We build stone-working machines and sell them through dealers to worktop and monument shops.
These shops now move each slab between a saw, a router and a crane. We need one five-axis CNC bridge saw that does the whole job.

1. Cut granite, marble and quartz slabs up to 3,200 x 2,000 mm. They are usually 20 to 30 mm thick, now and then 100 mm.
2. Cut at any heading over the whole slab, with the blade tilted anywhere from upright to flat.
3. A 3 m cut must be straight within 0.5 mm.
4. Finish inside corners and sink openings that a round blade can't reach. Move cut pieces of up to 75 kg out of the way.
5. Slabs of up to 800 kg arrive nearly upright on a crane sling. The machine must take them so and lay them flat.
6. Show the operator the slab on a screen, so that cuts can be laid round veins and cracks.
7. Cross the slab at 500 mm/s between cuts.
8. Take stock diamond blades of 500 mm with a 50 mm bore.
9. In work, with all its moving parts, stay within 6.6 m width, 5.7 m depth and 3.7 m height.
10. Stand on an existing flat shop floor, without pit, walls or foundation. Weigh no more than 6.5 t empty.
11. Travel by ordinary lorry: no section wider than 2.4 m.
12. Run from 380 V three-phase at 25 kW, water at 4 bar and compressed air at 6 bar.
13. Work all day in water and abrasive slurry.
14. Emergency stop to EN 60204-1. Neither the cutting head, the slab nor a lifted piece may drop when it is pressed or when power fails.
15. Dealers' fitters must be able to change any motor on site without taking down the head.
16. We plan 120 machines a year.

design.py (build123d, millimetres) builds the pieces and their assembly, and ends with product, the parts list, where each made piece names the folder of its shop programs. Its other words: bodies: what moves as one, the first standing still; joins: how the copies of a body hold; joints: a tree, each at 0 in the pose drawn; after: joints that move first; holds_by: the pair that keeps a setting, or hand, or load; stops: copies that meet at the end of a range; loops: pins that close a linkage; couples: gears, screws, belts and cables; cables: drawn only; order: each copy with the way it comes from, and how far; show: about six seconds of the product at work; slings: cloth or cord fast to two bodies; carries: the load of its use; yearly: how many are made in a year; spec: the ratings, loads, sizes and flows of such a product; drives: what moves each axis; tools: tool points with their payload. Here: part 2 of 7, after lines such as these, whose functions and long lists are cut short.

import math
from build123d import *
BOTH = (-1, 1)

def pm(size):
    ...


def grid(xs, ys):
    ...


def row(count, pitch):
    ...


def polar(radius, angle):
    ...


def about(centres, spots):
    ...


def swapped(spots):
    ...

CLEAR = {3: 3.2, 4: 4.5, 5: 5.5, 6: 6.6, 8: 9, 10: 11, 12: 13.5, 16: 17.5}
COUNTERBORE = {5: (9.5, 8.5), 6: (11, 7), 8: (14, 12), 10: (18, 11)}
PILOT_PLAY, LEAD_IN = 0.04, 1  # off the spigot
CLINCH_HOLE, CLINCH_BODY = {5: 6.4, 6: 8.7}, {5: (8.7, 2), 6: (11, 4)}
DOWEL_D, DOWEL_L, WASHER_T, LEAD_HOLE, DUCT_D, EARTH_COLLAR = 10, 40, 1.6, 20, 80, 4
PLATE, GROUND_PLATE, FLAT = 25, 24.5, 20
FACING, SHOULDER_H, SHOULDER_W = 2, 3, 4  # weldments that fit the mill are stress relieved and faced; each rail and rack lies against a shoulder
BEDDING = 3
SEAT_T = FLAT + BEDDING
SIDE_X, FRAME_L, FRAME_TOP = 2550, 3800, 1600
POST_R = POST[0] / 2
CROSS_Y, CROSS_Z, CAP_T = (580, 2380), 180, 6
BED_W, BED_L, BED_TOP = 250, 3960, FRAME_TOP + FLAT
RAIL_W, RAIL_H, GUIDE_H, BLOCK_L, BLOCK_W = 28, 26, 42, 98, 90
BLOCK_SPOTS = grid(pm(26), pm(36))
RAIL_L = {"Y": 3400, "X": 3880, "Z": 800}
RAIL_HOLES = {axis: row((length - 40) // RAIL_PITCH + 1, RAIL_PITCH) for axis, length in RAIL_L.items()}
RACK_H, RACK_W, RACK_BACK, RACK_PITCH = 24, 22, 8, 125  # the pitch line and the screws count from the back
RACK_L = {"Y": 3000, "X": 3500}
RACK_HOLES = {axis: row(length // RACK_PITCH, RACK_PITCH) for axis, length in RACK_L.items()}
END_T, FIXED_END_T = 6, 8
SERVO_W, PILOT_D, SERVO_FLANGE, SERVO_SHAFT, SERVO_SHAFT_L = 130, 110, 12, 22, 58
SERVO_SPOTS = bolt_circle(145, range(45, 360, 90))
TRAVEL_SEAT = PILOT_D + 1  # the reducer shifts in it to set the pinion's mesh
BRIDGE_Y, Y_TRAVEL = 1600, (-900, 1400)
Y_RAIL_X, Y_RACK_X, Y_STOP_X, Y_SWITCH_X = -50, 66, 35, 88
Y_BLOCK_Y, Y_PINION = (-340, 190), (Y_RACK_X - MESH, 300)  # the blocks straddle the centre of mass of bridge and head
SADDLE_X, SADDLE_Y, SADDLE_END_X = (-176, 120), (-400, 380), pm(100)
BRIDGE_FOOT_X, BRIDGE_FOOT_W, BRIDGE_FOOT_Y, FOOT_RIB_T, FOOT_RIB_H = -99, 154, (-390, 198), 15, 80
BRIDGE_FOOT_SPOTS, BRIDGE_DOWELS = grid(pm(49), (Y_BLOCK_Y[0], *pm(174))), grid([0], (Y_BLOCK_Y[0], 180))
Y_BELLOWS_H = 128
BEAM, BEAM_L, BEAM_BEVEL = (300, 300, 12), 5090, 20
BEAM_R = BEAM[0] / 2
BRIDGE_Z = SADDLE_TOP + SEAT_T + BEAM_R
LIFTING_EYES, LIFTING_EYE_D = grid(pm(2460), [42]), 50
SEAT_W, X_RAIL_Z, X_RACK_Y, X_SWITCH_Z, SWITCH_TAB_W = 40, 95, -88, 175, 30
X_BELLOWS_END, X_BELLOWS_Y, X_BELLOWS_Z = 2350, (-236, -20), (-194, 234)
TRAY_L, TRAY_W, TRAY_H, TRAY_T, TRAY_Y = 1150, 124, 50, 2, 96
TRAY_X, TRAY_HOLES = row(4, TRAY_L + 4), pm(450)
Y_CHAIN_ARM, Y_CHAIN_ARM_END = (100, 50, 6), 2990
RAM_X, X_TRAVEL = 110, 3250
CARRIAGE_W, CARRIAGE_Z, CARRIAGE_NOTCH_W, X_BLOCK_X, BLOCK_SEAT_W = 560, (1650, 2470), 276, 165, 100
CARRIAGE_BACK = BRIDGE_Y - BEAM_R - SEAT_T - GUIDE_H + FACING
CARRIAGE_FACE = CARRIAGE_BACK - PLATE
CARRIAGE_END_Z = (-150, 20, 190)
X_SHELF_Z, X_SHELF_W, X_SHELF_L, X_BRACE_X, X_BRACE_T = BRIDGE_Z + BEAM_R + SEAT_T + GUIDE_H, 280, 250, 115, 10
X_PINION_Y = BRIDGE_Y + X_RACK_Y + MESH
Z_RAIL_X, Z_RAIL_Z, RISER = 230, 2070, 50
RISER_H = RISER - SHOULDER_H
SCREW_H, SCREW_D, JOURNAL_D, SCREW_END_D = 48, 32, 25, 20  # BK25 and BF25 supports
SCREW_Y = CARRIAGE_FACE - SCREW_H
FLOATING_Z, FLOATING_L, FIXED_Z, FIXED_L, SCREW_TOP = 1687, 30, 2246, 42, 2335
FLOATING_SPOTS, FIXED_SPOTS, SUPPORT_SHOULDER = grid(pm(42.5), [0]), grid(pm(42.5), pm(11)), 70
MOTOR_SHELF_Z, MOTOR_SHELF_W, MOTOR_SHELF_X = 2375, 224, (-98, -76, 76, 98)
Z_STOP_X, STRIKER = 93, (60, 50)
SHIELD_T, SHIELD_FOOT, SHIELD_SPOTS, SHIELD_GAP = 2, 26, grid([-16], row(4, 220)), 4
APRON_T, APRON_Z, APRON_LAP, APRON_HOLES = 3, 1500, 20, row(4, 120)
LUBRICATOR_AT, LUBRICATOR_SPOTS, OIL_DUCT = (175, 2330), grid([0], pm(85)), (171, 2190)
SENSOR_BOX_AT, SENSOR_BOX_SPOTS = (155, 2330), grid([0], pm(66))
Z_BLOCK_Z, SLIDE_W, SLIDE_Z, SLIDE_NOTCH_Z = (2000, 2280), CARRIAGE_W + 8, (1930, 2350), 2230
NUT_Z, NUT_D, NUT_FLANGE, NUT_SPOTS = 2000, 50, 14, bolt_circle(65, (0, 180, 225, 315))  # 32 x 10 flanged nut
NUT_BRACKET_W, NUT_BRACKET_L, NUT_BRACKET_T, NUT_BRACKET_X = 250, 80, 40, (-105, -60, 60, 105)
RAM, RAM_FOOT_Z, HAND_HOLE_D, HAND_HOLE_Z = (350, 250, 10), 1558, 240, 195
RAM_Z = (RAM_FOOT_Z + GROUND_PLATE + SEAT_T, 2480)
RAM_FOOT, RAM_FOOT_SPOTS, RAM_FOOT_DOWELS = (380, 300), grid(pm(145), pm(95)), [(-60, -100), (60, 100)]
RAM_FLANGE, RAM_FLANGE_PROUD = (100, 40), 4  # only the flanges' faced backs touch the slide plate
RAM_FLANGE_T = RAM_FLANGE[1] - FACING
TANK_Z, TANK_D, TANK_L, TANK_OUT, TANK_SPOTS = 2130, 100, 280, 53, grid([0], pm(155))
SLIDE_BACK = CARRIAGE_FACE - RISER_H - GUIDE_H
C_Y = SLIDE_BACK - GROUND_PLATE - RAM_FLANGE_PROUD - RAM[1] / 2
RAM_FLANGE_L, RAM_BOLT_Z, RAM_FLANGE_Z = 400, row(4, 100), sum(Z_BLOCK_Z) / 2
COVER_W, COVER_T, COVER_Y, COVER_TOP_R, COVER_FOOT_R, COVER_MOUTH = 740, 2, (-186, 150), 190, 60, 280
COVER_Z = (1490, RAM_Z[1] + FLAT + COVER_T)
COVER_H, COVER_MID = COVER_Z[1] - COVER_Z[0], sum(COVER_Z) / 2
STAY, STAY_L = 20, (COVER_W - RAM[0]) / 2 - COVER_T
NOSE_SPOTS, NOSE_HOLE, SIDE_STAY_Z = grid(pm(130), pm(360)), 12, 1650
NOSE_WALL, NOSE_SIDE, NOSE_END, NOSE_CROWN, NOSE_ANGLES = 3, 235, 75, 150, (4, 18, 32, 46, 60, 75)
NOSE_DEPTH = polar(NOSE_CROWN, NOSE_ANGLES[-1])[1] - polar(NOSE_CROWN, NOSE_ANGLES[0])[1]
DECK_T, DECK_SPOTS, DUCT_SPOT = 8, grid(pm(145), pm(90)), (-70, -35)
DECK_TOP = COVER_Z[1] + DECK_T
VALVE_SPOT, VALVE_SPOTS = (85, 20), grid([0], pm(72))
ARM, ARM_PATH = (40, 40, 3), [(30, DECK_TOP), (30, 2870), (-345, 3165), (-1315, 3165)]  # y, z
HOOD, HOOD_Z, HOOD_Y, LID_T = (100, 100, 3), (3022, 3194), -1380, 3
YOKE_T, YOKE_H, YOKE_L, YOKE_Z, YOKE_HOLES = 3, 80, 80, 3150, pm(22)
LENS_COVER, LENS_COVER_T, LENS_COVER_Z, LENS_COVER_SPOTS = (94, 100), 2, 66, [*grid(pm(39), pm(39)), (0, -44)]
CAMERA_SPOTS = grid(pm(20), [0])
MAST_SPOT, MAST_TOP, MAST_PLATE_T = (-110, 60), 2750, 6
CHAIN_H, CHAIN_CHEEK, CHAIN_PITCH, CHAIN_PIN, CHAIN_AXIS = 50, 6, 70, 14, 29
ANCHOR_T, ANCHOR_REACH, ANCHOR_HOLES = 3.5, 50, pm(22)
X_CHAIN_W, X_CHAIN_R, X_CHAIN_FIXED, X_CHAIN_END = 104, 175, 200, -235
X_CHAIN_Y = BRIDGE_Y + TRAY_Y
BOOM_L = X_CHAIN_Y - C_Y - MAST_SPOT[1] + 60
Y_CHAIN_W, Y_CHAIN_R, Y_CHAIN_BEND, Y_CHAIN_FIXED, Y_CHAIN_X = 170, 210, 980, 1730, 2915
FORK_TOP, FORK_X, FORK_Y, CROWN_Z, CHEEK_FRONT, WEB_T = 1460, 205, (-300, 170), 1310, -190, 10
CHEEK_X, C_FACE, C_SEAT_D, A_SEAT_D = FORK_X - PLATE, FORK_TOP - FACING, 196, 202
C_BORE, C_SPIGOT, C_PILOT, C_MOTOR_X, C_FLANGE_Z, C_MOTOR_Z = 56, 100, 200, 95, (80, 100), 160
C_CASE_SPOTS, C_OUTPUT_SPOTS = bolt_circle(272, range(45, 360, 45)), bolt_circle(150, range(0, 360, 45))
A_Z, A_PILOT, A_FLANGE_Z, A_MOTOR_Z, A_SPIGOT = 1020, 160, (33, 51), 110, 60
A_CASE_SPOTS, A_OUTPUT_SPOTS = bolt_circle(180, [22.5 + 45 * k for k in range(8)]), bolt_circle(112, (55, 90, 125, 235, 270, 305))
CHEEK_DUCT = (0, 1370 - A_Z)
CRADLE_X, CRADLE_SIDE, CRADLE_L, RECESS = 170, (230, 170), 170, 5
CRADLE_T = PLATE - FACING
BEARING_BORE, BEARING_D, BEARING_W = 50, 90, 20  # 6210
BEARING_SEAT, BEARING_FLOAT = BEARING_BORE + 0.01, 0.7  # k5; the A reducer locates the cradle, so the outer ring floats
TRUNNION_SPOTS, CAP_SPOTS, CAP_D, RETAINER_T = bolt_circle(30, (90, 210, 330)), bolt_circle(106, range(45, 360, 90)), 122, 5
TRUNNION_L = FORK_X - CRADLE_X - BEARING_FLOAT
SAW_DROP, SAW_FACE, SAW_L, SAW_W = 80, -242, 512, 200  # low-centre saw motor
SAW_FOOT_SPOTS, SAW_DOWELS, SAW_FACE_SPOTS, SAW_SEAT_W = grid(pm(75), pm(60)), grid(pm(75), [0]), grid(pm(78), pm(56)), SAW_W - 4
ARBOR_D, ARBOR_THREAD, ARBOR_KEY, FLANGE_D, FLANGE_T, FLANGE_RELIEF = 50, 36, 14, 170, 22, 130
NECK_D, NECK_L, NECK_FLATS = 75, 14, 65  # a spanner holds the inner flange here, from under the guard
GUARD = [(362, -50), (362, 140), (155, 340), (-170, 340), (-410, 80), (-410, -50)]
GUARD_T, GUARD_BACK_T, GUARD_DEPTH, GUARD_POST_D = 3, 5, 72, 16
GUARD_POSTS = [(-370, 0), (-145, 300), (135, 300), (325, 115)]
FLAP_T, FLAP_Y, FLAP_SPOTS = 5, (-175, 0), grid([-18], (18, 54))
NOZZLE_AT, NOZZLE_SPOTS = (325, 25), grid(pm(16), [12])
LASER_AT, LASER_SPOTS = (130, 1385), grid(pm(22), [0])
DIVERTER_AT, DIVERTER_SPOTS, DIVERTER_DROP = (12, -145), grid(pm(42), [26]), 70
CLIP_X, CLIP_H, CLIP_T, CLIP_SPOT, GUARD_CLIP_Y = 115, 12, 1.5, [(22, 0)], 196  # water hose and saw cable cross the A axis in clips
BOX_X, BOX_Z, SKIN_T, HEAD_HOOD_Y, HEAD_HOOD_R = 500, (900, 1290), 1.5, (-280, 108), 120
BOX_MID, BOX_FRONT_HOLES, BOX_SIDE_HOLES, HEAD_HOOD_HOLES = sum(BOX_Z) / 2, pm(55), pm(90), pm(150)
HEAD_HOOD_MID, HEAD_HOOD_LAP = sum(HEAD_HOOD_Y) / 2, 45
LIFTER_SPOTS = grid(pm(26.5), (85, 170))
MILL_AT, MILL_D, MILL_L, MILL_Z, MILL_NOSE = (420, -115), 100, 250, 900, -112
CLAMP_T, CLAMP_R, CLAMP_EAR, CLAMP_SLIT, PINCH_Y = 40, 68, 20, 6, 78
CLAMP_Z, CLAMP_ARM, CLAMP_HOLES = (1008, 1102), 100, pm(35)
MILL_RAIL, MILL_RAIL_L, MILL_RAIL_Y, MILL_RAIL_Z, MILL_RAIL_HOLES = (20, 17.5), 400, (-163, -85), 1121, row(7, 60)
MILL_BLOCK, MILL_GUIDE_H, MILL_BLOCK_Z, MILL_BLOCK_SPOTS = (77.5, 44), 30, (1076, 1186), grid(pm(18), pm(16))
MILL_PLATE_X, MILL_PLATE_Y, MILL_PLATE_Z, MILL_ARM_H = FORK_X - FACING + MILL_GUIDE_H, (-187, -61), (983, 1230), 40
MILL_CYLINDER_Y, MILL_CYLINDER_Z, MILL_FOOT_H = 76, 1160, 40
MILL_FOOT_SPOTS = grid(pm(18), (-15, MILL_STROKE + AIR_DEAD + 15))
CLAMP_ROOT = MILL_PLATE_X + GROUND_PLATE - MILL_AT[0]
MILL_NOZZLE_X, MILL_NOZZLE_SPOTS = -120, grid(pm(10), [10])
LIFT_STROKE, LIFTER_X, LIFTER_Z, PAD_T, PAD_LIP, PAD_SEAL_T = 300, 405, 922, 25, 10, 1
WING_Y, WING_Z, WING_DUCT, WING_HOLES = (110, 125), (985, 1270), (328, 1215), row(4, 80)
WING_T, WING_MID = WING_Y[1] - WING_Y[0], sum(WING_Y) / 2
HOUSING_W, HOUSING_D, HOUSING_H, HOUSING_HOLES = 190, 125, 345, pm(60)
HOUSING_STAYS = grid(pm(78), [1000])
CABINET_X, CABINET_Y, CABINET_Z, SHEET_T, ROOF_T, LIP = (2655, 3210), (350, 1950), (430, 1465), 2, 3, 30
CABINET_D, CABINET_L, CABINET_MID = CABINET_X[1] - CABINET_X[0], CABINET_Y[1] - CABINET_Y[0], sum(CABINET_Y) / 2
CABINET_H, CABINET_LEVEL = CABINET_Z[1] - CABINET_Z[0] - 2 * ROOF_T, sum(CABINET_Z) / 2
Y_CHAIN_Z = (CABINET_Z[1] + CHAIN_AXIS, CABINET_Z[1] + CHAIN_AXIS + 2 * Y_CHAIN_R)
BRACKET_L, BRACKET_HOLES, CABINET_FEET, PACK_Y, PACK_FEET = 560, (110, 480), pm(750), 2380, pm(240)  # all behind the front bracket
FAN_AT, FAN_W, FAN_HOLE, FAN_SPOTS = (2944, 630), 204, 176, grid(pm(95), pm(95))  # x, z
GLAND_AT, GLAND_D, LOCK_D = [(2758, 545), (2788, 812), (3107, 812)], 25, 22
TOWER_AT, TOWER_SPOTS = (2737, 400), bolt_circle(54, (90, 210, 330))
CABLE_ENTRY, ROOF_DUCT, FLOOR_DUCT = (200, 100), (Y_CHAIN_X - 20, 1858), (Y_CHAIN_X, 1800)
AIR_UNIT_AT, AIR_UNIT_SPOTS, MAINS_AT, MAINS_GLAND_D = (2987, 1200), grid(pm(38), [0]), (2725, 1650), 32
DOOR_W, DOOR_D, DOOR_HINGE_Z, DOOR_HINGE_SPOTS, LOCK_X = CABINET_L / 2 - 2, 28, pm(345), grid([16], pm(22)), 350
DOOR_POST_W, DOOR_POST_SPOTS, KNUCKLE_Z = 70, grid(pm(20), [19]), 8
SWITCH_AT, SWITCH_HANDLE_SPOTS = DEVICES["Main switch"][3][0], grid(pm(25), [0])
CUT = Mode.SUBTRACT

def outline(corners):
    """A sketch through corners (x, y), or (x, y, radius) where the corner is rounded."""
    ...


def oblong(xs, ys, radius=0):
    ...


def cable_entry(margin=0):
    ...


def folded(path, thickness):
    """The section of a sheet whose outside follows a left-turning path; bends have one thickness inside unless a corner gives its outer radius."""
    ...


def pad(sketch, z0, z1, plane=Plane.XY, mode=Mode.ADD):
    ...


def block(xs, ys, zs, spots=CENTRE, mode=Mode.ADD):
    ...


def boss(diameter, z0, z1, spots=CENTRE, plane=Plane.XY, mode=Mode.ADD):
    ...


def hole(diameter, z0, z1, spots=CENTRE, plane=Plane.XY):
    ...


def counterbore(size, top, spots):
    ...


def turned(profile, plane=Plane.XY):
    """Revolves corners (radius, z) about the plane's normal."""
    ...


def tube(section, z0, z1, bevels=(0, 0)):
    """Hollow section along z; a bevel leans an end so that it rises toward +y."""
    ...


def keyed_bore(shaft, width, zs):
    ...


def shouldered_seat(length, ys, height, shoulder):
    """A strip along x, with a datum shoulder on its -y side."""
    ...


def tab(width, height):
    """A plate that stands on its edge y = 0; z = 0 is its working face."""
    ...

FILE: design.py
def make_saddle_end_plate():
    """Notched for rail, rack and limit switch."""
    under = BEDDING + GUIDE_H
    with BuildPart() as part:
        pad(oblong(pm(BED_W / 2), (4, Y_BELLOWS_H + 2), 3), *pm(END_T / 2))
        for x, half, height in ((Y_RAIL_X, 21, BEDDING + RAIL_H + 2), (Y_RACK_X, 20, BEDDING + RACK_H + 2), (Y_SWITCH_X, 12, under)):
            pad(oblong((x - half, x + half), pm(height), 3), *pm(END_T), mode=CUT)
        hole(CLEAR[6], *pm(END_T), grid(SADDLE_END_X, [under + GROUND_PLATE / 2]))
    return part.part


def make_bridge_beam():
    """z runs along the bridge, x to the back and y up."""
    with BuildPart() as part:
        tube(BEAM, *pm(BEAM_L / 2), (BEAM_BEVEL, -BEAM_BEVEL))
        hole(LIFTING_EYE_D, *pm(BEAM_R), swapped(LIFTING_EYES), Plane.YZ)
        hole(6, -BEAM_R, 0, [(TRAY_Y, x + step) for x in TRAY_X for step in TRAY_HOLES], Plane.XZ)
        hole(6, -BEAM_R, 0, [(TRAY_Y + y, X_CHAIN_FIXED + ANCHOR_REACH) for y in ANCHOR_HOLES], Plane.XZ)
    return part.part


def make_bridge_cap():
    with BuildPart() as part:
        pad(oblong(pm(BEAM_R - 4), pm(round(BEAM_R / math.cos(math.radians(BEAM_BEVEL))) - 5), 20), 0, CAP_T)
    return part.part


def make_bridge_foot(thickness=FLAT):
    with BuildPart() as part:
        pad(oblong(pm(BRIDGE_FOOT_W / 2), BRIDGE_FOOT_Y, 8), 0, thickness)
        hole(CLEAR[16], 0, thickness, BRIDGE_FOOT_SPOTS)
        hole(DOWEL_D, 0, thickness, BRIDGE_DOWELS)
    return part.part


def make_foot_rib():
    """Runs from the beam's face to over the front Y block."""
    toe = -Y_BLOCK_Y[0] - BEAM_R - 15
    with BuildPart() as part:
        pad(outline([(0, 0), (toe, 0), (toe, 15), (15, FOOT_RIB_H), (0, FOOT_RIB_H)]), *pm(FOOT_RIB_T / 2))
    return part.part


SWITCH_TAB_Z = X_RAIL_Z + SEAT_W / 2
SWITCH_TAB_SPOT = (0, X_SWITCH_Z - SWITCH_TAB_Z)


def make_switch_tab():
    with BuildPart() as part:
        tab(SWITCH_TAB_W, SWITCH_TAB_SPOT[1] + SWITCH_TAB_W / 2)
        hole(12, -FLAT, 0, [SWITCH_TAB_SPOT])  # M12 x 1
    return part.part


def make_rail_seat():
    with BuildPart() as part:
        block(pm(RAIL_L["X"] / 2), pm(SEAT_W / 2), (0, FLAT))
        hole(8, 0, FLAT, grid(RAIL_HOLES["X"], [0]))
    return part.part


def make_rack_seat():
    with BuildPart() as part:
        block(pm(RACK_L["X"] / 2), pm(SEAT_W / 2), (0, FLAT))
        hole(6, 0, FLAT, grid(RACK_HOLES["X"], [0]))
    return part.part


def make_bridge_end_plate():
    (front, back), (low, high), jaw = X_BELLOWS_Y, X_BELLOWS_Z, BEAM_R + 0.5
    with BuildPart() as part:
        pad(oblong((front - 2, back + 2), (low - 2, high + 2), 4), *pm(FIXED_END_T / 2))
        block((-BEAM_R, 0), pm(jaw), pm(FIXED_END_T), mode=CUT)
    return part.part


def make_chain_tray():
    with BuildPart() as part:
        pad(folded([(-TRAY_W / 2, TRAY_H), (-TRAY_W / 2, 0), (TRAY_W / 2, 0), (TRAY_W / 2, TRAY_H)], TRAY_T), *pm(TRAY_L / 2), Plane.YZ)
        hole(CLEAR[6], 0, TRAY_T, grid(TRAY_HOLES, [0]) + grid([X_CHAIN_FIXED + ANCHOR_REACH - TRAY_X[2]], ANCHOR_HOLES))
    return part.part


CHAIN_ARM_Z = Y_CHAIN_Z[1] - CHAIN_AXIS - Y_CHAIN_ARM[1] / 2
CHAIN_ARM_X = BEAM_L / 2 + CAP_T / math.cos(math.radians(BEAM_BEVEL)) - (CHAIN_ARM_Z - BRIDGE_Z) * math.tan(math.radians(BEAM_BEVEL))


def make_chain_arm():
    with BuildPart() as part:
        tube(Y_CHAIN_ARM, 0, Y_CHAIN_ARM_END - CHAIN_ARM_X, (-BEAM_BEVEL, 0))
        hole(6, -Y_CHAIN_ARM[1], 0, [(0, Y_CHAIN_X - CHAIN_ARM_X + x) for x in ANCHOR_HOLES], Plane.XZ)
    return part.part


# ---- Carriage
X_BLOCKS = grid(pm(X_BLOCK_X), pm(X_RAIL_Z))
CARRIAGE_MID = sum(CARRIAGE_Z) / 2
CARRIAGE_TOOLING = grid(pm(100), (-185, 0, 280, 480))  # holes that hold it down on the mill


def make_carriage_plate():
    """y counts up from the beam's middle, z from the back face."""
    low, high, notch = CARRIAGE_Z[0] - BRIDGE_Z, CARRIAGE_Z[1] - BRIDGE_Z, MOTOR_SHELF_Z - BRIDGE_Z
    with BuildPart() as part:
        pad(oblong(pm(CARRIAGE_W / 2), (low, high), 4), 0, PLATE)
        pad(oblong(pm(CARRIAGE_NOTCH_W / 2), (notch, high + 20), 13), 0, PLATE, mode=CUT)
        block(pm(CARRIAGE_W / 2), pm(BLOCK_SEAT_W / 2), (0, FACING), grid([0], pm(X_RAIL_Z)), CUT)
        hole(CLEAR[6], 0, PLATE, CARRIAGE_TOOLING)
        hole(5, -low, -low - 12, grid(APRON_HOLES, [PLATE / 2]), Plane.XZ)
        hole(CLEAR[10], 0, PLATE, about(X_BLOCKS, BLOCK_SPOTS))
        hole(10, 0, PLATE, about([(0, FIXED_Z - BRIDGE_Z)], FIXED_SPOTS) + about([(0, FLOATING_Z - BRIDGE_Z)], FLOATING_SPOTS))
        hole(6, 0, PLATE, about([(LUBRICATOR_AT[0], LUBRICATOR_AT[1] - BRIDGE_Z)], LUBRICATOR_SPOTS))
        hole(5, 0, PLATE, about([(SENSOR_BOX_AT[0], SENSOR_BOX_AT[1] - BRIDGE_Z)], SENSOR_BOX_SPOTS))
        hole(30, 0, PLATE, [(OIL_DUCT[0], OIL_DUCT[1] - BRIDGE_Z)])
        hole(8, -notch, 20 - notch, grid(MOTOR_SHELF_X, [PLATE / 2]), Plane.XZ)
        for side in BOTH:
            hole(6, side * CARRIAGE_W / 2, side * (CARRIAGE_W / 2 - 14), grid(CARRIAGE_END_Z, [PLATE / 2]), Plane.YZ)
            hole(5, PLATE - 12, PLATE, [(side * (CARRIAGE_W / 2 + x), CARRIAGE_MID - BRIDGE_Z + y) for x, y in SHIELD_SPOTS])
    return part.part


# Two side shields and a drip plate on the carriage, and the apron that slides past them, box in the Z rails and the ball screw
SHIELD_D = CARRIAGE_FACE - SLIDE_BACK - APRON_T - SHIELD_GAP
DRIP_SPOTS = grid(APRON_HOLES, [PLATE / 2])


def make_side_shield():
    with BuildPart() as part:
        pad(folded([(-SHIELD_FOOT, 0), (0, 0), (0, SHIELD_D)], SHIELD_T), *pm(CARRIAGE_MID - CARRIAGE_Z[0] - 1), Plane.XZ)
        hole(CLEAR[5], 0, SHIELD_T, SHIELD_SPOTS)
    return part.part


def make_drip_plate():
    with BuildPart() as part:
        pad(oblong(pm(CARRIAGE_W / 2 - 0.5), (-SHIELD_D, PLATE), 3), 0, APRON_T)
        hole(CLEAR[5], 0, APRON_T, DRIP_SPOTS)
    return part.part


def make_drive_shelf():
    pinion = [(0, X_PINION_Y - CARRIAGE_BACK)]
    with BuildPart() as part:
        pad(outline([(-X_SHELF_W / 2, 0), (X_SHELF_W / 2, 0), (X_SHELF_W / 2, X_SHELF_L, 15), (-X_SHELF_W / 2, X_SHELF_L, 15)]), 0, GROUND_PLATE)
        hole(TRAVEL_SEAT, 0, GROUND_PLATE, pinion)
        hole(8, 0, GROUND_PLATE, about(pinion, SERVO_SPOTS))
    return part.part


def make_shelf_brace():
    with BuildPart() as part:
        pad(outline([(20, 0), (200, 0), (200, 15), (15, 130), (0, 130), (0, 20)]), *pm(X_BRACE_T / 2))
    return part.part


def make_striker():
    """Backs the end plate's tongue where it meets the buffer."""
    with BuildPart() as part:
        tab(*STRIKER)
    return part.part


def make_rail_riser():
    with BuildPart() as part:
        shouldered_seat(RAIL_L["Z"], pm(SEAT_W / 2), RISER_H, RAIL_W / 2)
        hole(8, RISER_H - 20, RISER_H, grid(RAIL_HOLES["Z"], [0]))
    return part.part


CARRIAGE_END_SPOTS = grid([CARRIAGE_BACK - PLATE / 2 - BRIDGE_Y], CARRIAGE_END_Z)


def make_carriage_end_plate():
    """Carries the bellows; its tongue between the rails meets the buffer."""
    (_, back), (low, high) = X_BELLOWS_Y, X_BELLOWS_Z
    reach, half = BEAM_R + SEAT_T + RAIL_H + 4, SEAT_W / 2 + 14
    with BuildPart() as part:
        pad(oblong((CARRIAGE_FACE - BRIDGE_Y, back + 2), (low - 2, high + 2), 4), *pm(END_T / 2))
        pad(oblong((-BEAM_R - 8, 0), pm(BEAM_R + 8), 4), *pm(END_T), mode=CUT)
        for z in pm(X_RAIL_Z):
            pad(oblong((-reach, 0), (z - half, z + half), 4), *pm(END_T), mode=CUT)
        pad(oblong((CARRIAGE_BACK - BRIDGE_Y, 0), (SWITCH_TAB_Z, reach), 4), *pm(END_T), mode=CUT)  # passes rack and limit switch
        hole(CLEAR[6], *pm(END_T), CARRIAGE_END_SPOTS)
    return part.part


MOTOR_SHELF_SPOTS = grid(MOTOR_SHELF_X, [SCREW_H + PLATE / 2])


def make_motor_shelf():
    with BuildPart() as part:
        pad(oblong(pm(MOTOR_SHELF_W / 2), (-SERVO_W / 2, SCREW_H + PLATE), 6), 0, GROUND_PLATE)
        hole(PILOT_D, 0, GROUND_PLATE)
        hole(8, 0, GROUND_PLATE, SERVO_SPOTS)
        hole(CLEAR[8], 0, GROUND_PLATE, MOTOR_SHELF_SPOTS)
    return part.part


# ---- Ram
NUT_BRACKET_Y = (SLIDE_BACK - SCREW_Y, SLIDE_BACK - SCREW_Y + NUT_BRACKET_L)
SLIDE_SCREWS = about(grid(pm(Z_RAIL_X), [z - RAM_FLANGE_Z for z in Z_BLOCK_Z]), swapped(BLOCK_SPOTS))
NUT_BRACKET_SCREWS = grid(NUT_BRACKET_X, [NUT_Z + NUT_BRACKET_T / 2 - RAM_FLANGE_Z])


def make_nut_bracket():
    """Open at the back, so that it slips over the fitted ball nut."""
    with BuildPart() as part:
        block(pm(NUT_BRACKET_W / 2), NUT_BRACKET_Y, (0, NUT_BRACKET_T))
        hole(NUT_D + 0.4, 0, NUT_BRACKET_T)
        block(pm(NUT_D / 2 + 0.2), (0, NUT_BRACKET_L), (0, NUT_BRACKET_T), mode=CUT)
        hole(8, 0, 20, NUT_SPOTS)
        hole(10, -NUT_BRACKET_Y[0], -NUT_BRACKET_Y[0] - 20, grid(NUT_BRACKET_X, [NUT_BRACKET_T / 2]), Plane.XZ)
    return part.part


SLIDE_TOOLING = grid(pm(150), pm(70))  # holes that hold it down on the mill
APRON_SPOTS = grid(APRON_HOLES, [SLIDE_Z[0] + APRON_LAP / 2 - RAM_FLANGE_Z])


def make_slide_plate():
    low, high = (z - RAM_FLANGE_Z for z in SLIDE_Z)
    with BuildPart() as part:
        pad(oblong(pm(SLIDE_W / 2), (low, high), 8), 0, GROUND_PLATE)
        pad(oblong(pm(MOTOR_SHELF_W / 2 + 14), (SLIDE_NOTCH_Z - RAM_FLANGE_Z, high + 20), 13), 0, GROUND_PLATE, mode=CUT)
        counterbore(10, GROUND_PLATE, SLIDE_SCREWS + NUT_BRACKET_SCREWS)
        hole(12, 0, GROUND_PLATE, grid(pm(Z_RAIL_X), RAM_BOLT_Z))
        hole(DOWEL_D, 0, GROUND_PLATE, grid(pm(Z_RAIL_X), [0]))
        hole(5, 0, 12, APRON_SPOTS)
        hole(CLEAR[6], 0, GROUND_PLATE, SLIDE_TOOLING)
    return part.part


def make_slide_apron():
    with BuildPart() as part:
        pad(oblong(pm(SLIDE_W / 2), (APRON_Z - RAM_FLANGE_Z, SLIDE_Z[0] + APRON_LAP - RAM_FLANGE_Z), 8), -APRON_T, 0)
        hole(CLEAR[5], -APRON_T, 0, APRON_SPOTS)
    return part.part


RAM_TOOLING = grid(row(3, 100), [HAND_HOLE_Z + z for z in (-165, 620)])  # holes that hold it down on the mill


def make_ram_tube():
    with BuildPart() as part:
        tube(RAM, 0, RAM_Z[1] - RAM_Z[0])
        hole(HAND_HOLE_D, 0, RAM[1], [(0, HAND_HOLE_Z)], Plane.XZ)  # the C servo is changed through it
        hole(CLEAR[6], *pm(RAM[1]), RAM_TOOLING, Plane.XZ)
        hole(6, 0, RAM[1], about([(0, TANK_Z - RAM_Z[0])], TANK_SPOTS), Plane.XZ)
    return part.part


RAM_FLANGE_X = (RAM[0] + RAM_FLANGE[0]) / 2
RAM_FLANGE_SPOTS, RAM_FLANGE_DOWEL = grid(RAM_BOLT_Z, [Z_RAIL_X - RAM_FLANGE_X]), [(0, Z_RAIL_X - RAM_FLANGE_X)]


def make_ram_flange():
    """x runs along the ram, y away from it; z = 0 is the faced back."""
    with BuildPart() as part:
        block(pm(RAM_FLANGE_L / 2), pm(RAM_FLANGE[0] / 2), (0, RAM_FLANGE_T))
        hole(CLEAR[12], 0, RAM_FLANGE_T, RAM_FLANGE_SPOTS)
        hole(DOWEL_D, 0, RAM_FLANGE_T, RAM_FLANGE_DOWEL)
    return part.part


C_MOTOR_ROOM = C_MOTOR_X + SERVO_W / 2 + 3
RAM_FOOT_TOOLING = grid(pm(160), pm(130))  # holes that hold it down on the mill


def make_ram_collar(thickness=FLAT, screw_holes=12):
    """The bedding under it is cast square to the ram's faced flanges."""
    with BuildPart() as part:
        pad(oblong(pm(RAM_FOOT[0] / 2), pm(RAM_FOOT[1] / 2), 20), 0, thickness)
        pad(oblong((-120, C_MOTOR_ROOM), pm(78), 13), 0, thickness, mode=CUT)
        hole(screw_holes, 0, thickness, RAM_FOOT_SPOTS)
        hole(DOWEL_D, 0, thickness, RAM_FOOT_DOWELS)
    return part.part


def make_ram_foot(pilot=C_PILOT):
    with BuildPart() as part:
        pad(oblong(pm(RAM_FOOT[0] / 2), pm(RAM_FOOT[1] / 2), 20), 0, GROUND_PLATE)
        hole(pilot, 0, GROUND_PLATE)
        pad(oblong((0, C_MOTOR_ROOM), pm(SERVO_W / 2 + 3), 13), 0, GROUND_PLATE, mode=CUT)
        hole(10, 0, GROUND_PLATE, C_CASE_SPOTS)
        hole(CLEAR[12], 0, GROUND_PLATE, RAM_FOOT_SPOTS)
        hole(DOWEL_D, 0, GROUND_PLATE, RAM_FOOT_DOWELS)
        hole(CLEAR[6], 0, GROUND_PLATE, RAM_FOOT_TOOLING)
    return part.part


def make_ram_top():
    with BuildPart() as part:
        pad(oblong(pm(RAM[0] / 2 - 3), pm(RAM[1] / 2 - 3), 17), 0, FLAT)
        hole(DUCT_D + 4, 0, FLAT, [DUCT_SPOT])
        hole(10, 0, FLAT, DECK_SPOTS)
    return part.part


def make_cover_stay():
    with BuildPart() as part:
        block(pm(STAY / 2), pm(STAY / 2), (0, STAY_L))
        hole(6, STAY_L - 16, STAY_L)
    return part.part


def make_cover_jacket():
    """One sheet rolled round the ram, open under it for the C reducer. z runs down from its top, y to the front."""
    half, mouth = COVER_W / 2, COVER_MOUTH / 2
    path = [(-mouth, COVER_H), (-half, COVER_H, COVER_FOOT_R), (-half, 0, COVER_TOP_R), (half, 0, COVER_TOP_R), (half, COVER_H, COVER_FOOT_R),
        (mouth, COVER_H)]
    with BuildPart() as part:
        pad(folded(path, COVER_T), *COVER_Y, Plane.XZ)
        pad(oblong(pm(MOTOR_SHELF_W / 2 + 10), (-2 * COVER_Y[1], 2 - RAM[1] / 2), 8), 0, COVER_T, mode=CUT)  # the Z drive passes here
        hole(CLEAR[10], 0, COVER_T, DECK_SPOTS)
        hole(DUCT_D + 4, 0, COVER_T, [(DUCT_SPOT[0], -DUCT_SPOT[1])])
        hole(CLEAR[6], *pm(half), [(0, COVER_Z[1] - SIDE_STAY_Z)], Plane.YZ)
    return part.part


def nose_sections(wall):
    """From the rim to the flat front, on quarter ellipses."""
    sections = []
    for angle in NOSE_ANGLES:
        (out, rise), (rim_out, rim_rise) = polar(1, angle), polar(1, NOSE_ANGLES[0])
        x = COVER_W / 2 - NOSE_SIDE * (rim_out - out) - wall * out
        y = COVER_H / 2 - NOSE_END * (rim_out - out) - wall * out
        top, foot = (radius * (1 + out - rim_out) ** 0.5 - wall * out for radius in (COVER_TOP_R, COVER_FOOT_R))
        sections.append(Pos(0, 0, NOSE_CROWN * (rise - rim_rise) * (1 - wall / NOSE_DEPTH)) * outline([(-x, -y, foot), (x, -y, foot), (x, y, top),
            (-x, y, top)]))
    return sections


def make_cover_nose():
    with BuildPart() as part:
        loft(nose_sections(0))
        loft(nose_sections(NOSE_WALL), mode=CUT)
        hole(NOSE_HOLE, 0, NOSE_CROWN, NOSE_SPOTS)  # wide round its steel spacer, so that the plastic can grow with heat
    return part.part


def make_top_deck():
    with BuildPart() as part:
        pad(oblong(pm(RAM[0] / 2 - 5), pm(RAM[1] / 2 - 10), 15), 0, DECK_T)
        hole(CLEAR[10], 0, DECK_T, DECK_SPOTS)
        hole(DUCT_D, 0, DECK_T, [DUCT_SPOT])
        hole(5, 0, DECK_T, about([VALVE_SPOT], VALVE_SPOTS))
    return part.part


ARM_L = [math.dist(a, b) for a, b in zip(ARM_PATH, ARM_PATH[1:])]
ARM_LEAN = [math.degrees(math.atan2(a[0] - b[0], b[1] - a[1])) for a, b in zip(ARM_PATH, ARM_PATH[1:])]
ARM_KNEES = [0, *((b - a) / 2 for a, b in zip(ARM_LEAN, ARM_LEAN[1:])), 0]
ARM_BEVELS = [(-a, b) for a, b in zip(ARM_KNEES, ARM_KNEES[1:])]
ARM_ENTRY_Z = 130  # the camera lead's way in


def make_camera_post():
    with BuildPart() as part:
        tube(ARM, 0, ARM_L[0], ARM_BEVELS[0])
        hole(LEAD_HOLE, -ARM[0], 0, [(0, ARM_ENTRY_Z)], Plane.YZ)
    return part.part


def make_camera_strut():
    with BuildPart() as part:
        tube(ARM, 0, ARM_L[1], ARM_BEVELS[1])
    return part.part


def make_camera_boom():
    with BuildPart() as part:
        tube(ARM, 0, ARM_L[2], ARM_BEVELS[2])
    return part.part


YOKE_SPOTS = grid(YOKE_HOLES, [ARM_PATH[-1][0] - HOOD_Y])


def make_camera_yoke():
    half = HOOD[0] / 2 + YOKE_T
    with BuildPart() as part:
        pad(folded([(-half, YOKE_L), (-half, 0), (half, 0), (half, YOKE_L)], YOKE_T), *pm(YOKE_H / 2), Plane.XZ)
        hole(LEAD_HOLE, 0, YOKE_T, [(0, ARM_PATH[-1][1] - YOKE_Z)])
        hole(CLEAR[6], *pm(half), YOKE_SPOTS, Plane.YZ)
    return part.part


def make_camera_hood():
    with BuildPart() as part:
        tube(HOOD, 0, HOOD_Z[1] - HOOD_Z[0])
        hole(CLINCH_HOLE[6], *pm(HOOD[0]), [(0, YOKE_Z - HOOD_Z[0] + z) for z in YOKE_HOLES], Plane.YZ)
        hole(LEAD_HOLE, -HOOD[1], 0, [(0, ARM_PATH[-1][1] - HOOD_Z[0])], Plane.XZ)
        hole(50, 0, HOOD[1], [(0, LENS_COVER_Z)], Plane.XZ)  # the lens is focused through it
        hole(4, 0, HOOD[1], about([(0, LENS_COVER_Z)], LENS_COVER_SPOTS), Plane.XZ)
    return part.part


def make_lens_cover():
    with BuildPart() as part:
        pad(oblong(pm(LENS_COVER[0] / 2), pm(LENS_COVER[1] / 2), 4), 0, LENS_COVER_T)
        hole(CLEAR[4], 0, LENS_COVER_T, LENS_COVER_SPOTS)
    return part.part


def make_camera_lid():
    with BuildPart() as part:
        pad(oblong(pm(HOOD[0] / 2 + 4), pm(HOOD[1] / 2 + 4), 8), 0, LID_T)
        hole(CLEAR[5], 0, LID_T, CAMERA_SPOTS)
    return part.part


MAST_L = MAST_TOP - ARM[1] / 2 - DECK_TOP


def make_chain_mast():
    with BuildPart() as part:
        tube(ARM, 0, MAST_L, (0, -45))
    return part.part


def make_chain_boom():
    with BuildPart() as part:
        tube(ARM, 0, BOOM_L, (45, 0))
    return part.part


def make_chain_plate():
    """Takes the chain's end, and carries its lines along the boom, clear over the carriage."""
    screws, side, front = X_CHAIN_END + ANCHOR_REACH - RAM_X - MAST_SPOT[0], ARM[0] / 2, C_Y + RAM[1] / 2 - X_CHAIN_Y
    corners = [(side, front), (side, 60), (screws - 20, 60), (screws - 20, -60), (-125, -60), (-125, front)]
    with BuildPart() as part:
        pad(outline([(x, y, 8) for x, y in corners]), 0, MAST_PLATE_T)
        hole(6, 0, MAST_PLATE_T, grid([screws], ANCHOR_HOLES))
    return part.part


# ---- Fork and cradle
HEAD_HOOD_X, WEB_H = FORK_X - HEAD_HOOD_LAP + 12, FORK_TOP - PLATE - CROWN_Z
FORK_TOOLING, CHEEK_TOOLING = grid(pm(110), (-200, 120)), [(-124, 340), (130, 340), (20, 170), (-124, 30)]  # hold them down on the mill


def make_fork_top():
    with BuildPart() as part:
        pad(oblong(pm(FORK_X), FORK_Y, 3), 0, PLATE)
        hole(C_SPIGOT, 0, PLATE)
        hole(C_SEAT_D, PLATE - FACING, PLATE)
        hole(6, 0, 14, [(DIVERTER_AT[0] + x, DIVERTER_AT[1] - y) for x, y in DIVERTER_SPOTS])
        hole(CLEAR[12], 0, PLATE, C_OUTPUT_SPOTS)
        hole(5, PLATE - 12, PLATE, grid(pm(HEAD_HOOD_X), [HEAD_HOOD_MID + y for y in HEAD_HOOD_HOLES]))
        hole(CLEAR[6], 0, PLATE, FORK_TOOLING)
    return part.part


WING_SPOTS = grid([WING_MID], [sum(WING_Z) / 2 - A_Z + z for z in WING_HOLES])
MILL_SEATS_Y = [sorted((y + side * MILL_RAIL[0] / 2, y - side * (MILL_RAIL[0] / 2 + 4))) for side, y in zip(BOTH, MILL_RAIL_Y)]
MILL_SEATS_Z, MILL_SEAT_R = (MILL_RAIL_Z - MILL_RAIL_L / 2 - 45 - A_Z, MILL_RAIL_Z + MILL_RAIL_L / 2 + 12 - A_Z), 10


def cheek_plate():
    """The origin lies on the A axis; x runs to the back, y up and z to the right."""
    (front, back), top, crown = FORK_Y, FORK_TOP - PLATE - A_Z, CROWN_Z - A_Z
    pad(outline([(front, top), (front, crown), (CHEEK_FRONT, crown, 15), (CHEEK_FRONT, -118, 30), (75, -118, 40), (back, -45, 30),
        (back, top)]), 0, PLATE)
    hole(CLEAR[8], 0, PLATE, WING_SPOTS)
    hole(DUCT_D, 0, PLATE, [CHEEK_DUCT])
    hole(CLEAR[6], 0, PLATE, CHEEK_TOOLING)
    hole(5, CHEEK_FRONT, CHEEK_FRONT + 12, [(BOX_MID - A_Z + z, PLATE / 2) for z in BOX_FRONT_HOLES], Plane.YZ)


def make_drive_cheek():
    with BuildPart() as part:
        cheek_plate()
        hole(A_PILOT, 0, PLATE)
        hole(A_SEAT_D, 0, FACING)
        hole(8, 0, PLATE, A_CASE_SPOTS)
    return part.part


def make_bearing_cheek():
    with BuildPart() as part:
        cheek_plate()
        hole(BEARING_D - 7, 0, PLATE)
        hole(BEARING_D, PLATE - BEARING_W - 2 * BEARING_FLOAT, PLATE)
        hole(6, 0, PLATE, CAP_SPOTS + about([(MILL_CYLINDER_Y, MILL_CYLINDER_Z - A_Z)], MILL_FOOT_SPOTS))
        for seat in MILL_SEATS_Y:
            pad(oblong(seat, MILL_SEATS_Z, MILL_SEAT_R), PLATE - FACING, PLATE, mode=CUT)
        hole(5, PLATE - FACING - 14, PLATE, grid(MILL_RAIL_Y, [MILL_RAIL_Z - A_Z + z for z in MILL_RAIL_HOLES]))
    return part.part


def make_fork_front():
    laser = [(LASER_AT[0], LASER_AT[1] - CROWN_Z)]
    with BuildPart() as part:
        block(pm(CHEEK_X), (0, WEB_H), (0, WEB_T))
        hole(5, 0, WEB_T, about(laser, LASER_SPOTS))
        hole(14, 0, WEB_T, laser)
    return part.part


def make_fork_back():
    with BuildPart() as part:
        block(pm(CHEEK_X), (0, WEB_H), (0, WEB_T))
        hole(5, 0, WEB_T, about([(0, WEB_H / 2)], swapped(SENSOR_BOX_SPOTS)))
    return part.part


def make_lifter_wing():
    """x counts from the C axis, y from the top edge."""
    low, edge = WING_Z[0] - WING_Z[1], BOX_X - SKIN_T
    with BuildPart() as part:
        block((FORK_X, edge), (low, 0), pm(WING_T / 2))
        hole(6, *pm(WING_T), about([(LIFTER_X, LIFTER_Z - WING_Z[1])], LIFTER_SPOTS))
        hole(26, *pm(WING_T), [(WING_DUCT[0], WING_DUCT[1] - WING_Z[1])])
        hole(5, 0, 12, [(LIFTER_X + x, 0) for x in HOUSING_HOLES], Plane.XZ)
        hole(5, edge - 12, edge, [(BOX_MID - WING_Z[1] + z, 0) for z in BOX_SIDE_HOLES], Plane.YZ)
        hole(8, FORK_X, FORK_X + 20, [(low / 2 + z, 0) for z in WING_HOLES], Plane.YZ)
    return part.part


def cradle_side():
    """z = 0 is the outer face."""
    pad(oblong(pm(CRADLE_SIDE[0] / 2), pm(CRADLE_SIDE[1] / 2), 50), -CRADLE_T, 0)
    hole(A_SPIGOT, -RECESS, 0)


def make_cradle_drive_side():
    with BuildPart() as part:
        cradle_side()
        hole(CLEAR[10], -CRADLE_T, 0, A_OUTPUT_SPOTS)
    return part.part


def make_cradle_idle_side():
    with BuildPart() as part:
        cradle_side()
        hole(8, -CRADLE_T, 0, TRUNNION_SPOTS)
    return part.part


def make_cradle_plate():
    """z = 0 is the saw motor's seat."""
    with BuildPart() as part:
        block(pm(CRADLE_X - CRADLE_T), pm(CRADLE_L / 2), (-FACING, CRADLE_T))
        block(pm(SAW_SEAT_W / 2), pm(CRADLE_L / 2), (-FACING, 0), mode=CUT)
        hole(CLEAR[12], 0, CRADLE_T, SAW_FOOT_SPOTS)
        hole(DOWEL_D, 0, CRADLE_T, SAW_DOWELS)
        hole(5, CRADLE_T - 12, CRADLE_T, grid(pm(CLIP_X + CLIP_SPOT[0][0]), [0]))
    return part.part


def make_trunnion():
    hub, seat, shoulder, end = (A_SPIGOT - PILOT_PLAY) / 2, BEARING_SEAT / 2, TRUNNION_L - BEARING_W, TRUNNION_L - 0.5
    with BuildPart() as part:
        turned([(0, -RECESS), (hub - 1, -RECESS), (hub, 1 - RECESS), (hub, shoulder), (seat, shoulder), (seat, end - 1), (seat - 1, end), (0, end)])
        hole(CLEAR[8], -RECESS, end, TRUNNION_SPOTS)
    return part.part


def make_trunnion_retainer():
    with BuildPart() as part:
        boss(BEARING_BORE + 9, 0, RETAINER_T)
        hole(CLEAR[8], 0, RETAINER_T, TRUNNION_SPOTS)
    return part.part


def make_bearing_cap():
    with BuildPart() as part:
        boss(CAP_D, 0, RETAINER_T)
        hole(BEARING_D - 8, 0, RETAINER_T)
        hole(CLEAR[6], 0, RETAINER_T, CAP_SPOTS)
    return part.part


FLANGE_HUB, FLANGE_RIM, FLANGE_DISH = 90, 10, 1


def flange_disc():
    """z = 0 bears on the blade, at the rim only."""
    turned([(0, 0), (FLANGE_D / 2, 0), (FLANGE_D / 2, FLANGE_RIM), (FLANGE_HUB / 2, FLANGE_T), (0, FLANGE_T)])
    hole(FLANGE_RELIEF, 0, FLANGE_DISH)


def make_inner_flange():
    end = FLANGE_T + NECK_L
    with BuildPart() as part:
        flange_disc()
        boss(NECK_D, FLANGE_T, end)
        block(pm(NECK_D / 2), pm(5), (FLANGE_T + 1, end), grid([0], pm(NECK_FLATS / 2 + 5)), CUT)
        keyed_bore(ARBOR_D, ARBOR_KEY, (0, end))
    return part.part


def make_outer_flange():
    with BuildPart() as part:
        flange_disc()
        hole(ARBOR_D, 0, FLANGE_T)
    return part.part

def make_guard_back():
    foot = GUARD[0][1]
    with BuildPart() as part:
        pad(outline([*((x, y, 3) for x, y in GUARD), (-125, foot, 10), (-98, -SAW_DROP, 10), (98, -SAW_DROP, 10), (125, foot, 10)]), 0, GUARD_BACK_T)
        hole(112, 0, GUARD_BACK_T)
        hole(CLEAR[8], 0, GUARD_BACK_T, SAW_FACE_SPOTS)
        hole(5, 0, GUARD_BACK_T, about([(CLIP_X, GUARD_CLIP_Y)], CLIP_SPOT))
    return part.part


def make_guard_rim():
    with BuildPart() as part:
        pad(folded([GUARD[0], *((x, y, 7) for x, y in GUARD[1:-1]), GUARD[-1]], GUARD_T), 0, GUARD_DEPTH)
        hole(CLINCH_HOLE[5], GUARD[-1][0], 0, FLAP_SPOTS, Plane.YZ)
    return part.part


def make_guard_post():
    with BuildPart() as part:
        boss(GUARD_POST_D, 0, GUARD_DEPTH)
        hole(6, GUARD_DEPTH - 14, GUARD_DEPTH)
    return part.part


def make_guard_front():
    with BuildPart() as part:
        pad(outline([(x, y, 3) for x, y in GUARD]), 0, GUARD_T)
        hole(72, 0, GUARD_T)
        hole(CLEAR[6], 0, GUARD_T, GUARD_POSTS)
        hole(CLINCH_HOLE[5], 0, GUARD_T, about([NOZZLE_AT], NOZZLE_SPOTS))
    return part.part


def make_splash_flap():
    with BuildPart() as part:
        pad(outline([(FLAP_Y[1], 0, 3), (FLAP_Y[1], GUARD_DEPTH, 3), (-55, GUARD_DEPTH, 10), (FLAP_Y[0], GUARD_DEPTH + 30, 10), (FLAP_Y[0], -15, 10),
            (-55, 0, 10)]), -FLAP_T, 0)
        hole(CLEAR[5], -FLAP_T, 0, FLAP_SPOTS)
    return part.part


def make_flap_strip():
    with BuildPart() as part:
        pad(oblong((FLAP_SPOTS[0][0] - 12, FLAP_SPOTS[0][0] + 12), (2, GUARD_DEPTH - 2), 3), -GUARD_T, 0)
        hole(CLEAR[5], -GUARD_T, 0, FLAP_SPOTS)
    return part.part


MILL_BLOCKS = grid(MILL_RAIL_Y, [z - MILL_PLATE_Z[0] for z in MILL_BLOCK_Z])
CLAMP_SPOTS = grid([MILL_AT[1] + y for y in CLAMP_HOLES], [z + CLAMP_T / 2 - MILL_PLATE_Z[0] for z in CLAMP_Z])


def make_mill_plate():
    """x runs to the back from the C axis and y up from the lower edge; the cylinder pushes on its arm."""
    (front, back), top, tip = MILL_PLATE_Y, MILL_PLATE_Z[1] - MILL_PLATE_Z[0], MILL_CYLINDER_Y + 18
    with BuildPart() as part:
        pad(outline([(front, 0, 8), (tip, 0, 4), (tip, MILL_ARM_H, 4), (back, MILL_ARM_H, 20), (back, top, 4), (front, top, 4)]), 0, GROUND_PLATE)
        hole(CLEAR[5], 0, GROUND_PLATE, about(MILL_BLOCKS, swapped(MILL_BLOCK_SPOTS)))
        hole(CLEAR[8], 0, GROUND_PLATE, CLAMP_SPOTS)
        hole(COUNTERBORE[8][0], 0, COUNTERBORE[8][1], CLAMP_SPOTS)
        hole(10, -MILL_ARM_H, 22 - MILL_ARM_H, [(MILL_CYLINDER_Y, FORK_X + MILL_FOOT_H - MILL_PLATE_X)], Plane.XZ)
    return part.part


def clamp_outline():
    """A ring with two ears, on an arm; the origin lies on the milling spindle's axis."""
    half, r, ear = CLAMP_ARM / 2, CLAMP_R, PINCH_Y + 14
    corners = [(CLAMP_ROOT, -half, 3), (-r - 15, -half, 30), (-r + 20, -r, 30), (r, -r, 55), (r, r - 10, 35), (CLAMP_EAR, r - 10, 11),
        (CLAMP_EAR, ear, 3)]
    corners += [(-CLAMP_EAR, ear, 3), (-CLAMP_EAR, r - 10, 11), (-r + 20, r - 10, 30), (-r - 10, half, 30), (CLAMP_ROOT, half, 3)]
    return outline(corners)


def make_spindle_clamp():
    with BuildPart() as part:
        pad(clamp_outline(), 0, CLAMP_T)
        hole(MILL_D, 0, CLAMP_T)
        hole(8, CLAMP_ROOT, CLAMP_ROOT + 26, grid(CLAMP_HOLES, [CLAMP_T / 2]), Plane.YZ)
        hole(5, -CLAMP_ARM / 2, 14 - CLAMP_ARM / 2, about([(MILL_NOZZLE_X, CLAMP_T / 2)], MILL_NOZZLE_SPOTS), Plane.XZ)
        block(pm(CLAMP_SLIT / 2), (0, 2 * CLAMP_R), (0, CLAMP_T), mode=CUT)
        hole(CLEAR[8], 0, CLAMP_EAR, [(PINCH_Y, CLAMP_T / 2)], Plane.YZ)
        hole(8, -CLAMP_EAR, 0, [(PINCH_Y, CLAMP_T / 2)], Plane.YZ)
    return part.part


BOX_FRONT_SPOTS = grid([FORK_X - PLATE / 2 - BOX_X], BOX_FRONT_HOLES)
BOX_SIDE_SPOTS = grid(BOX_SIDE_HOLES, [WING_MID - CHEEK_FRONT + SKIN_T])


def make_head_box():
    """Front and outer wall; the origin lies on their corner and z runs to the back."""
    with BuildPart() as part:
        pad(folded([(CHEEK_X - BOX_X, 0), (0, 0), (0, WING_Y[1] - CHEEK_FRONT + SKIN_T - 0.5)], SKIN_T), *pm((BOX_Z[1] - BOX_Z[0]) / 2 - 1), Plane.XZ)
        hole(CLEAR[5], 0, SKIN_T, BOX_FRONT_SPOTS)
        hole(CLEAR[5], -SKIN_T, 0, BOX_SIDE_SPOTS, Plane.YZ)
    return part.part


HEAD_HOOD_SPOTS = grid([HEAD_HOOD_X - FORK_X], HEAD_HOOD_HOLES)
HEAD_HOOD_W, HEAD_HOOD_H, HEAD_HOOD_L = BOX_X - FORK_X, FORK_TOP + SKIN_T - BOX_Z[1], HEAD_HOOD_Y[1] - HEAD_HOOD_Y[0]


def make_head_hood():
    """x runs out from the fork's side, z down."""
    with BuildPart() as part:
        pad(folded([(-HEAD_HOOD_LAP, 0), (HEAD_HOOD_W, 0, HEAD_HOOD_R), (HEAD_HOOD_W, HEAD_HOOD_H)], SKIN_T), *pm(HEAD_HOOD_L / 2), Plane.XZ)
        hole(CLEAR[5], 0, SKIN_T, HEAD_HOOD_SPOTS)
    return part.part


def make_hood_end():
    side = HEAD_HOOD_W - SKIN_T
    with BuildPart() as part:
        pad(outline([(1, SKIN_T), (side, SKIN_T, HEAD_HOOD_R - SKIN_T), (side, HEAD_HOOD_H), (1, HEAD_HOOD_H)]), *pm(SKIN_T / 2))
    return part.part


HOUSING_SPOTS = grid(HOUSING_HOLES, [HOUSING_D + WING_T / 2])
HOUSING_BACK_SPOTS = about([(0, -WING_Z[1] - SKIN_T)], HOUSING_STAYS)


def make_housing_stay():
    length = HOUSING_D - SKIN_T
    with BuildPart() as part:
        block(pm(STAY / 2), pm(STAY / 2), (0, length))
        hole(5, length - 12, length)
    return part.part


def make_lifter_housing():
    """Back, two sides and a lid; z runs to the front, y up from the lid's top."""
    half, relief = HOUSING_W / 2, 2 * SKIN_T + 2
    with BuildPart() as part:
        pad(folded([(-half, HOUSING_D - 0.5), (-half, 0), (half, 0), (half, HOUSING_D - 0.5)], SKIN_T), relief, HOUSING_H, Plane.XZ)
        pad(folded([(-20, 0), (0, 0), (0, HOUSING_D + WING_T)], SKIN_T), *pm(half - relief), Plane.YZ)
        hole(CLEAR[5], 0, SKIN_T, HOUSING_SPOTS, Plane.XZ)
        hole(CLEAR[6], 0, SKIN_T, HOUSING_BACK_SPOTS)
    return part.part


# ---- Cabinet and console
def lipped_channel(width, depth, height):
    half = width / 2
    pad(folded([(LIP - half, depth), (-half, depth), (-half, 0), (half, 0), (half, depth), (half - LIP, depth)], SHEET_T), *pm(height / 2), Plane.XZ)


def on_cabinet_end(spots):
    """From the machine's (x, z) to an end wall of the shell."""
    return [(z - CABINET_LEVEL, x - CABINET_X[0]) for x, z in spots]


def on_cabinet_deck(spots):
    """From the machine's (x, y) to the roof or floor."""
    return [(x - CABINET_X[0], y - CABINET_MID) for x, y in spots]


def hinge_holes(edge):
    return [(z + up, edge - back) for z in DOOR_HINGE_Z for back, up in DOOR_HINGE_SPOTS]


def make_cabinet_shell():
    """x runs to the back, y up and z toward the doors. Air enters at the front and leaves at the back."""
    ends = pm(CABINET_L / 2)
    with BuildPart() as part:
        lipped_channel(CABINET_L, CABINET_D, CABINET_H)
        (y, z), = on_cabinet_end([FAN_AT])
        pad(oblong((y - FAN_HOLE / 2, y + FAN_HOLE / 2), (z - FAN_HOLE / 2, z + FAN_HOLE / 2), 8), *ends, Plane.YZ, CUT)
        hole(CLINCH_HOLE[5], *ends, about([(y, z)], FAN_SPOTS) + hinge_holes(CABINET_D), Plane.YZ)
        hole(GLAND_D + 0.5, ends[0], 0, on_cabinet_end(GLAND_AT), Plane.YZ)
        hole(CLINCH_HOLE[5], 0, ends[1], on_cabinet_end(about([AIR_UNIT_AT], AIR_UNIT_SPOTS)), Plane.YZ)
    return part.part


DOOR_POST_HOLES = [(CABINET_D - back, y) for y, back in DOOR_POST_SPOTS]
FLOOR_SPOTS = grid([SIDE_X + POST_R + x - CABINET_X[0] for x in BRACKET_HOLES], CABINET_FEET)


def make_cabinet_floor():
    with BuildPart() as part:
        pad(oblong((0, CABINET_D), pm(CABINET_L / 2), 4), 0, ROOF_T)
        hole(CLEAR[8], 0, ROOF_T, FLOOR_SPOTS)
        hole(CLEAR[5], 0, ROOF_T, DOOR_POST_HOLES)
        hole(MAINS_GLAND_D + 0.5, 0, ROOF_T, on_cabinet_deck([MAINS_AT]))
        pad(Pos(*on_cabinet_deck([FLOOR_DUCT])[0]) * cable_entry(), 0, ROOF_T, mode=CUT)
    return part.part


def make_cabinet_roof():
    with BuildPart() as part:
        pad(oblong((0, CABINET_D + DOOR_D), pm(CABINET_L / 2), 4), 0, ROOF_T)
        pad(Pos(*on_cabinet_deck([ROOF_DUCT])[0]) * cable_entry(), 0, ROOF_T, mode=CUT)
        hole(CLEAR[5], 0, ROOF_T, DOOR_POST_HOLES)
        hole(14, 0, ROOF_T, on_cabinet_deck([TOWER_AT]))
        hole(CLINCH_HOLE[5], 0, ROOF_T, on_cabinet_deck(about([TOWER_AT], TOWER_SPOTS)))
        hole(CLINCH_HOLE[6], 0, ROOF_T, on_cabinet_deck([(Y_CHAIN_X + x, Y_CHAIN_FIXED + ANCHOR_REACH) for x in ANCHOR_HOLES]))
    return part.part


def door_pan():
    """Hinged at its -x edge; z runs in from its face."""
    x, y, relief = DOOR_W / 2, CABINET_H / 2 - 1, 2 * SHEET_T + 2
    pad(folded([(-x, DOOR_D), (-x, 0), (x, 0), (x, DOOR_D)], SHEET_T), *pm(y - relief), Plane.XZ)
    pad(folded([(-y, DOOR_D), (-y, 0), (y, 0), (y, DOOR_D)], SHEET_T), *pm(x - relief), Plane.YZ)
    hole(CLINCH_HOLE[5], -x, 0, hinge_holes(DOOR_D), Plane.YZ)
    hole(LOCK_D + 0.5, 0, SHEET_T, [(LOCK_X, 0)])


def make_cabinet_door():
    with BuildPart() as part:
        door_pan()
    return part.part


SWITCH_ON_DOOR = [(CABINET_L / 2 - DOOR_W / 2 + SWITCH_AT[0], -SWITCH_AT[1])]


def make_switch_door():
    with BuildPart() as part:
        door_pan()
        hole(LOCK_D + 0.5, 0, SHEET_T, SWITCH_ON_DOOR)
        hole(CLINCH_HOLE[5], 0, SHEET_T, about(SWITCH_ON_DOOR, SWITCH_HANDLE_SPOTS))
    return part.part
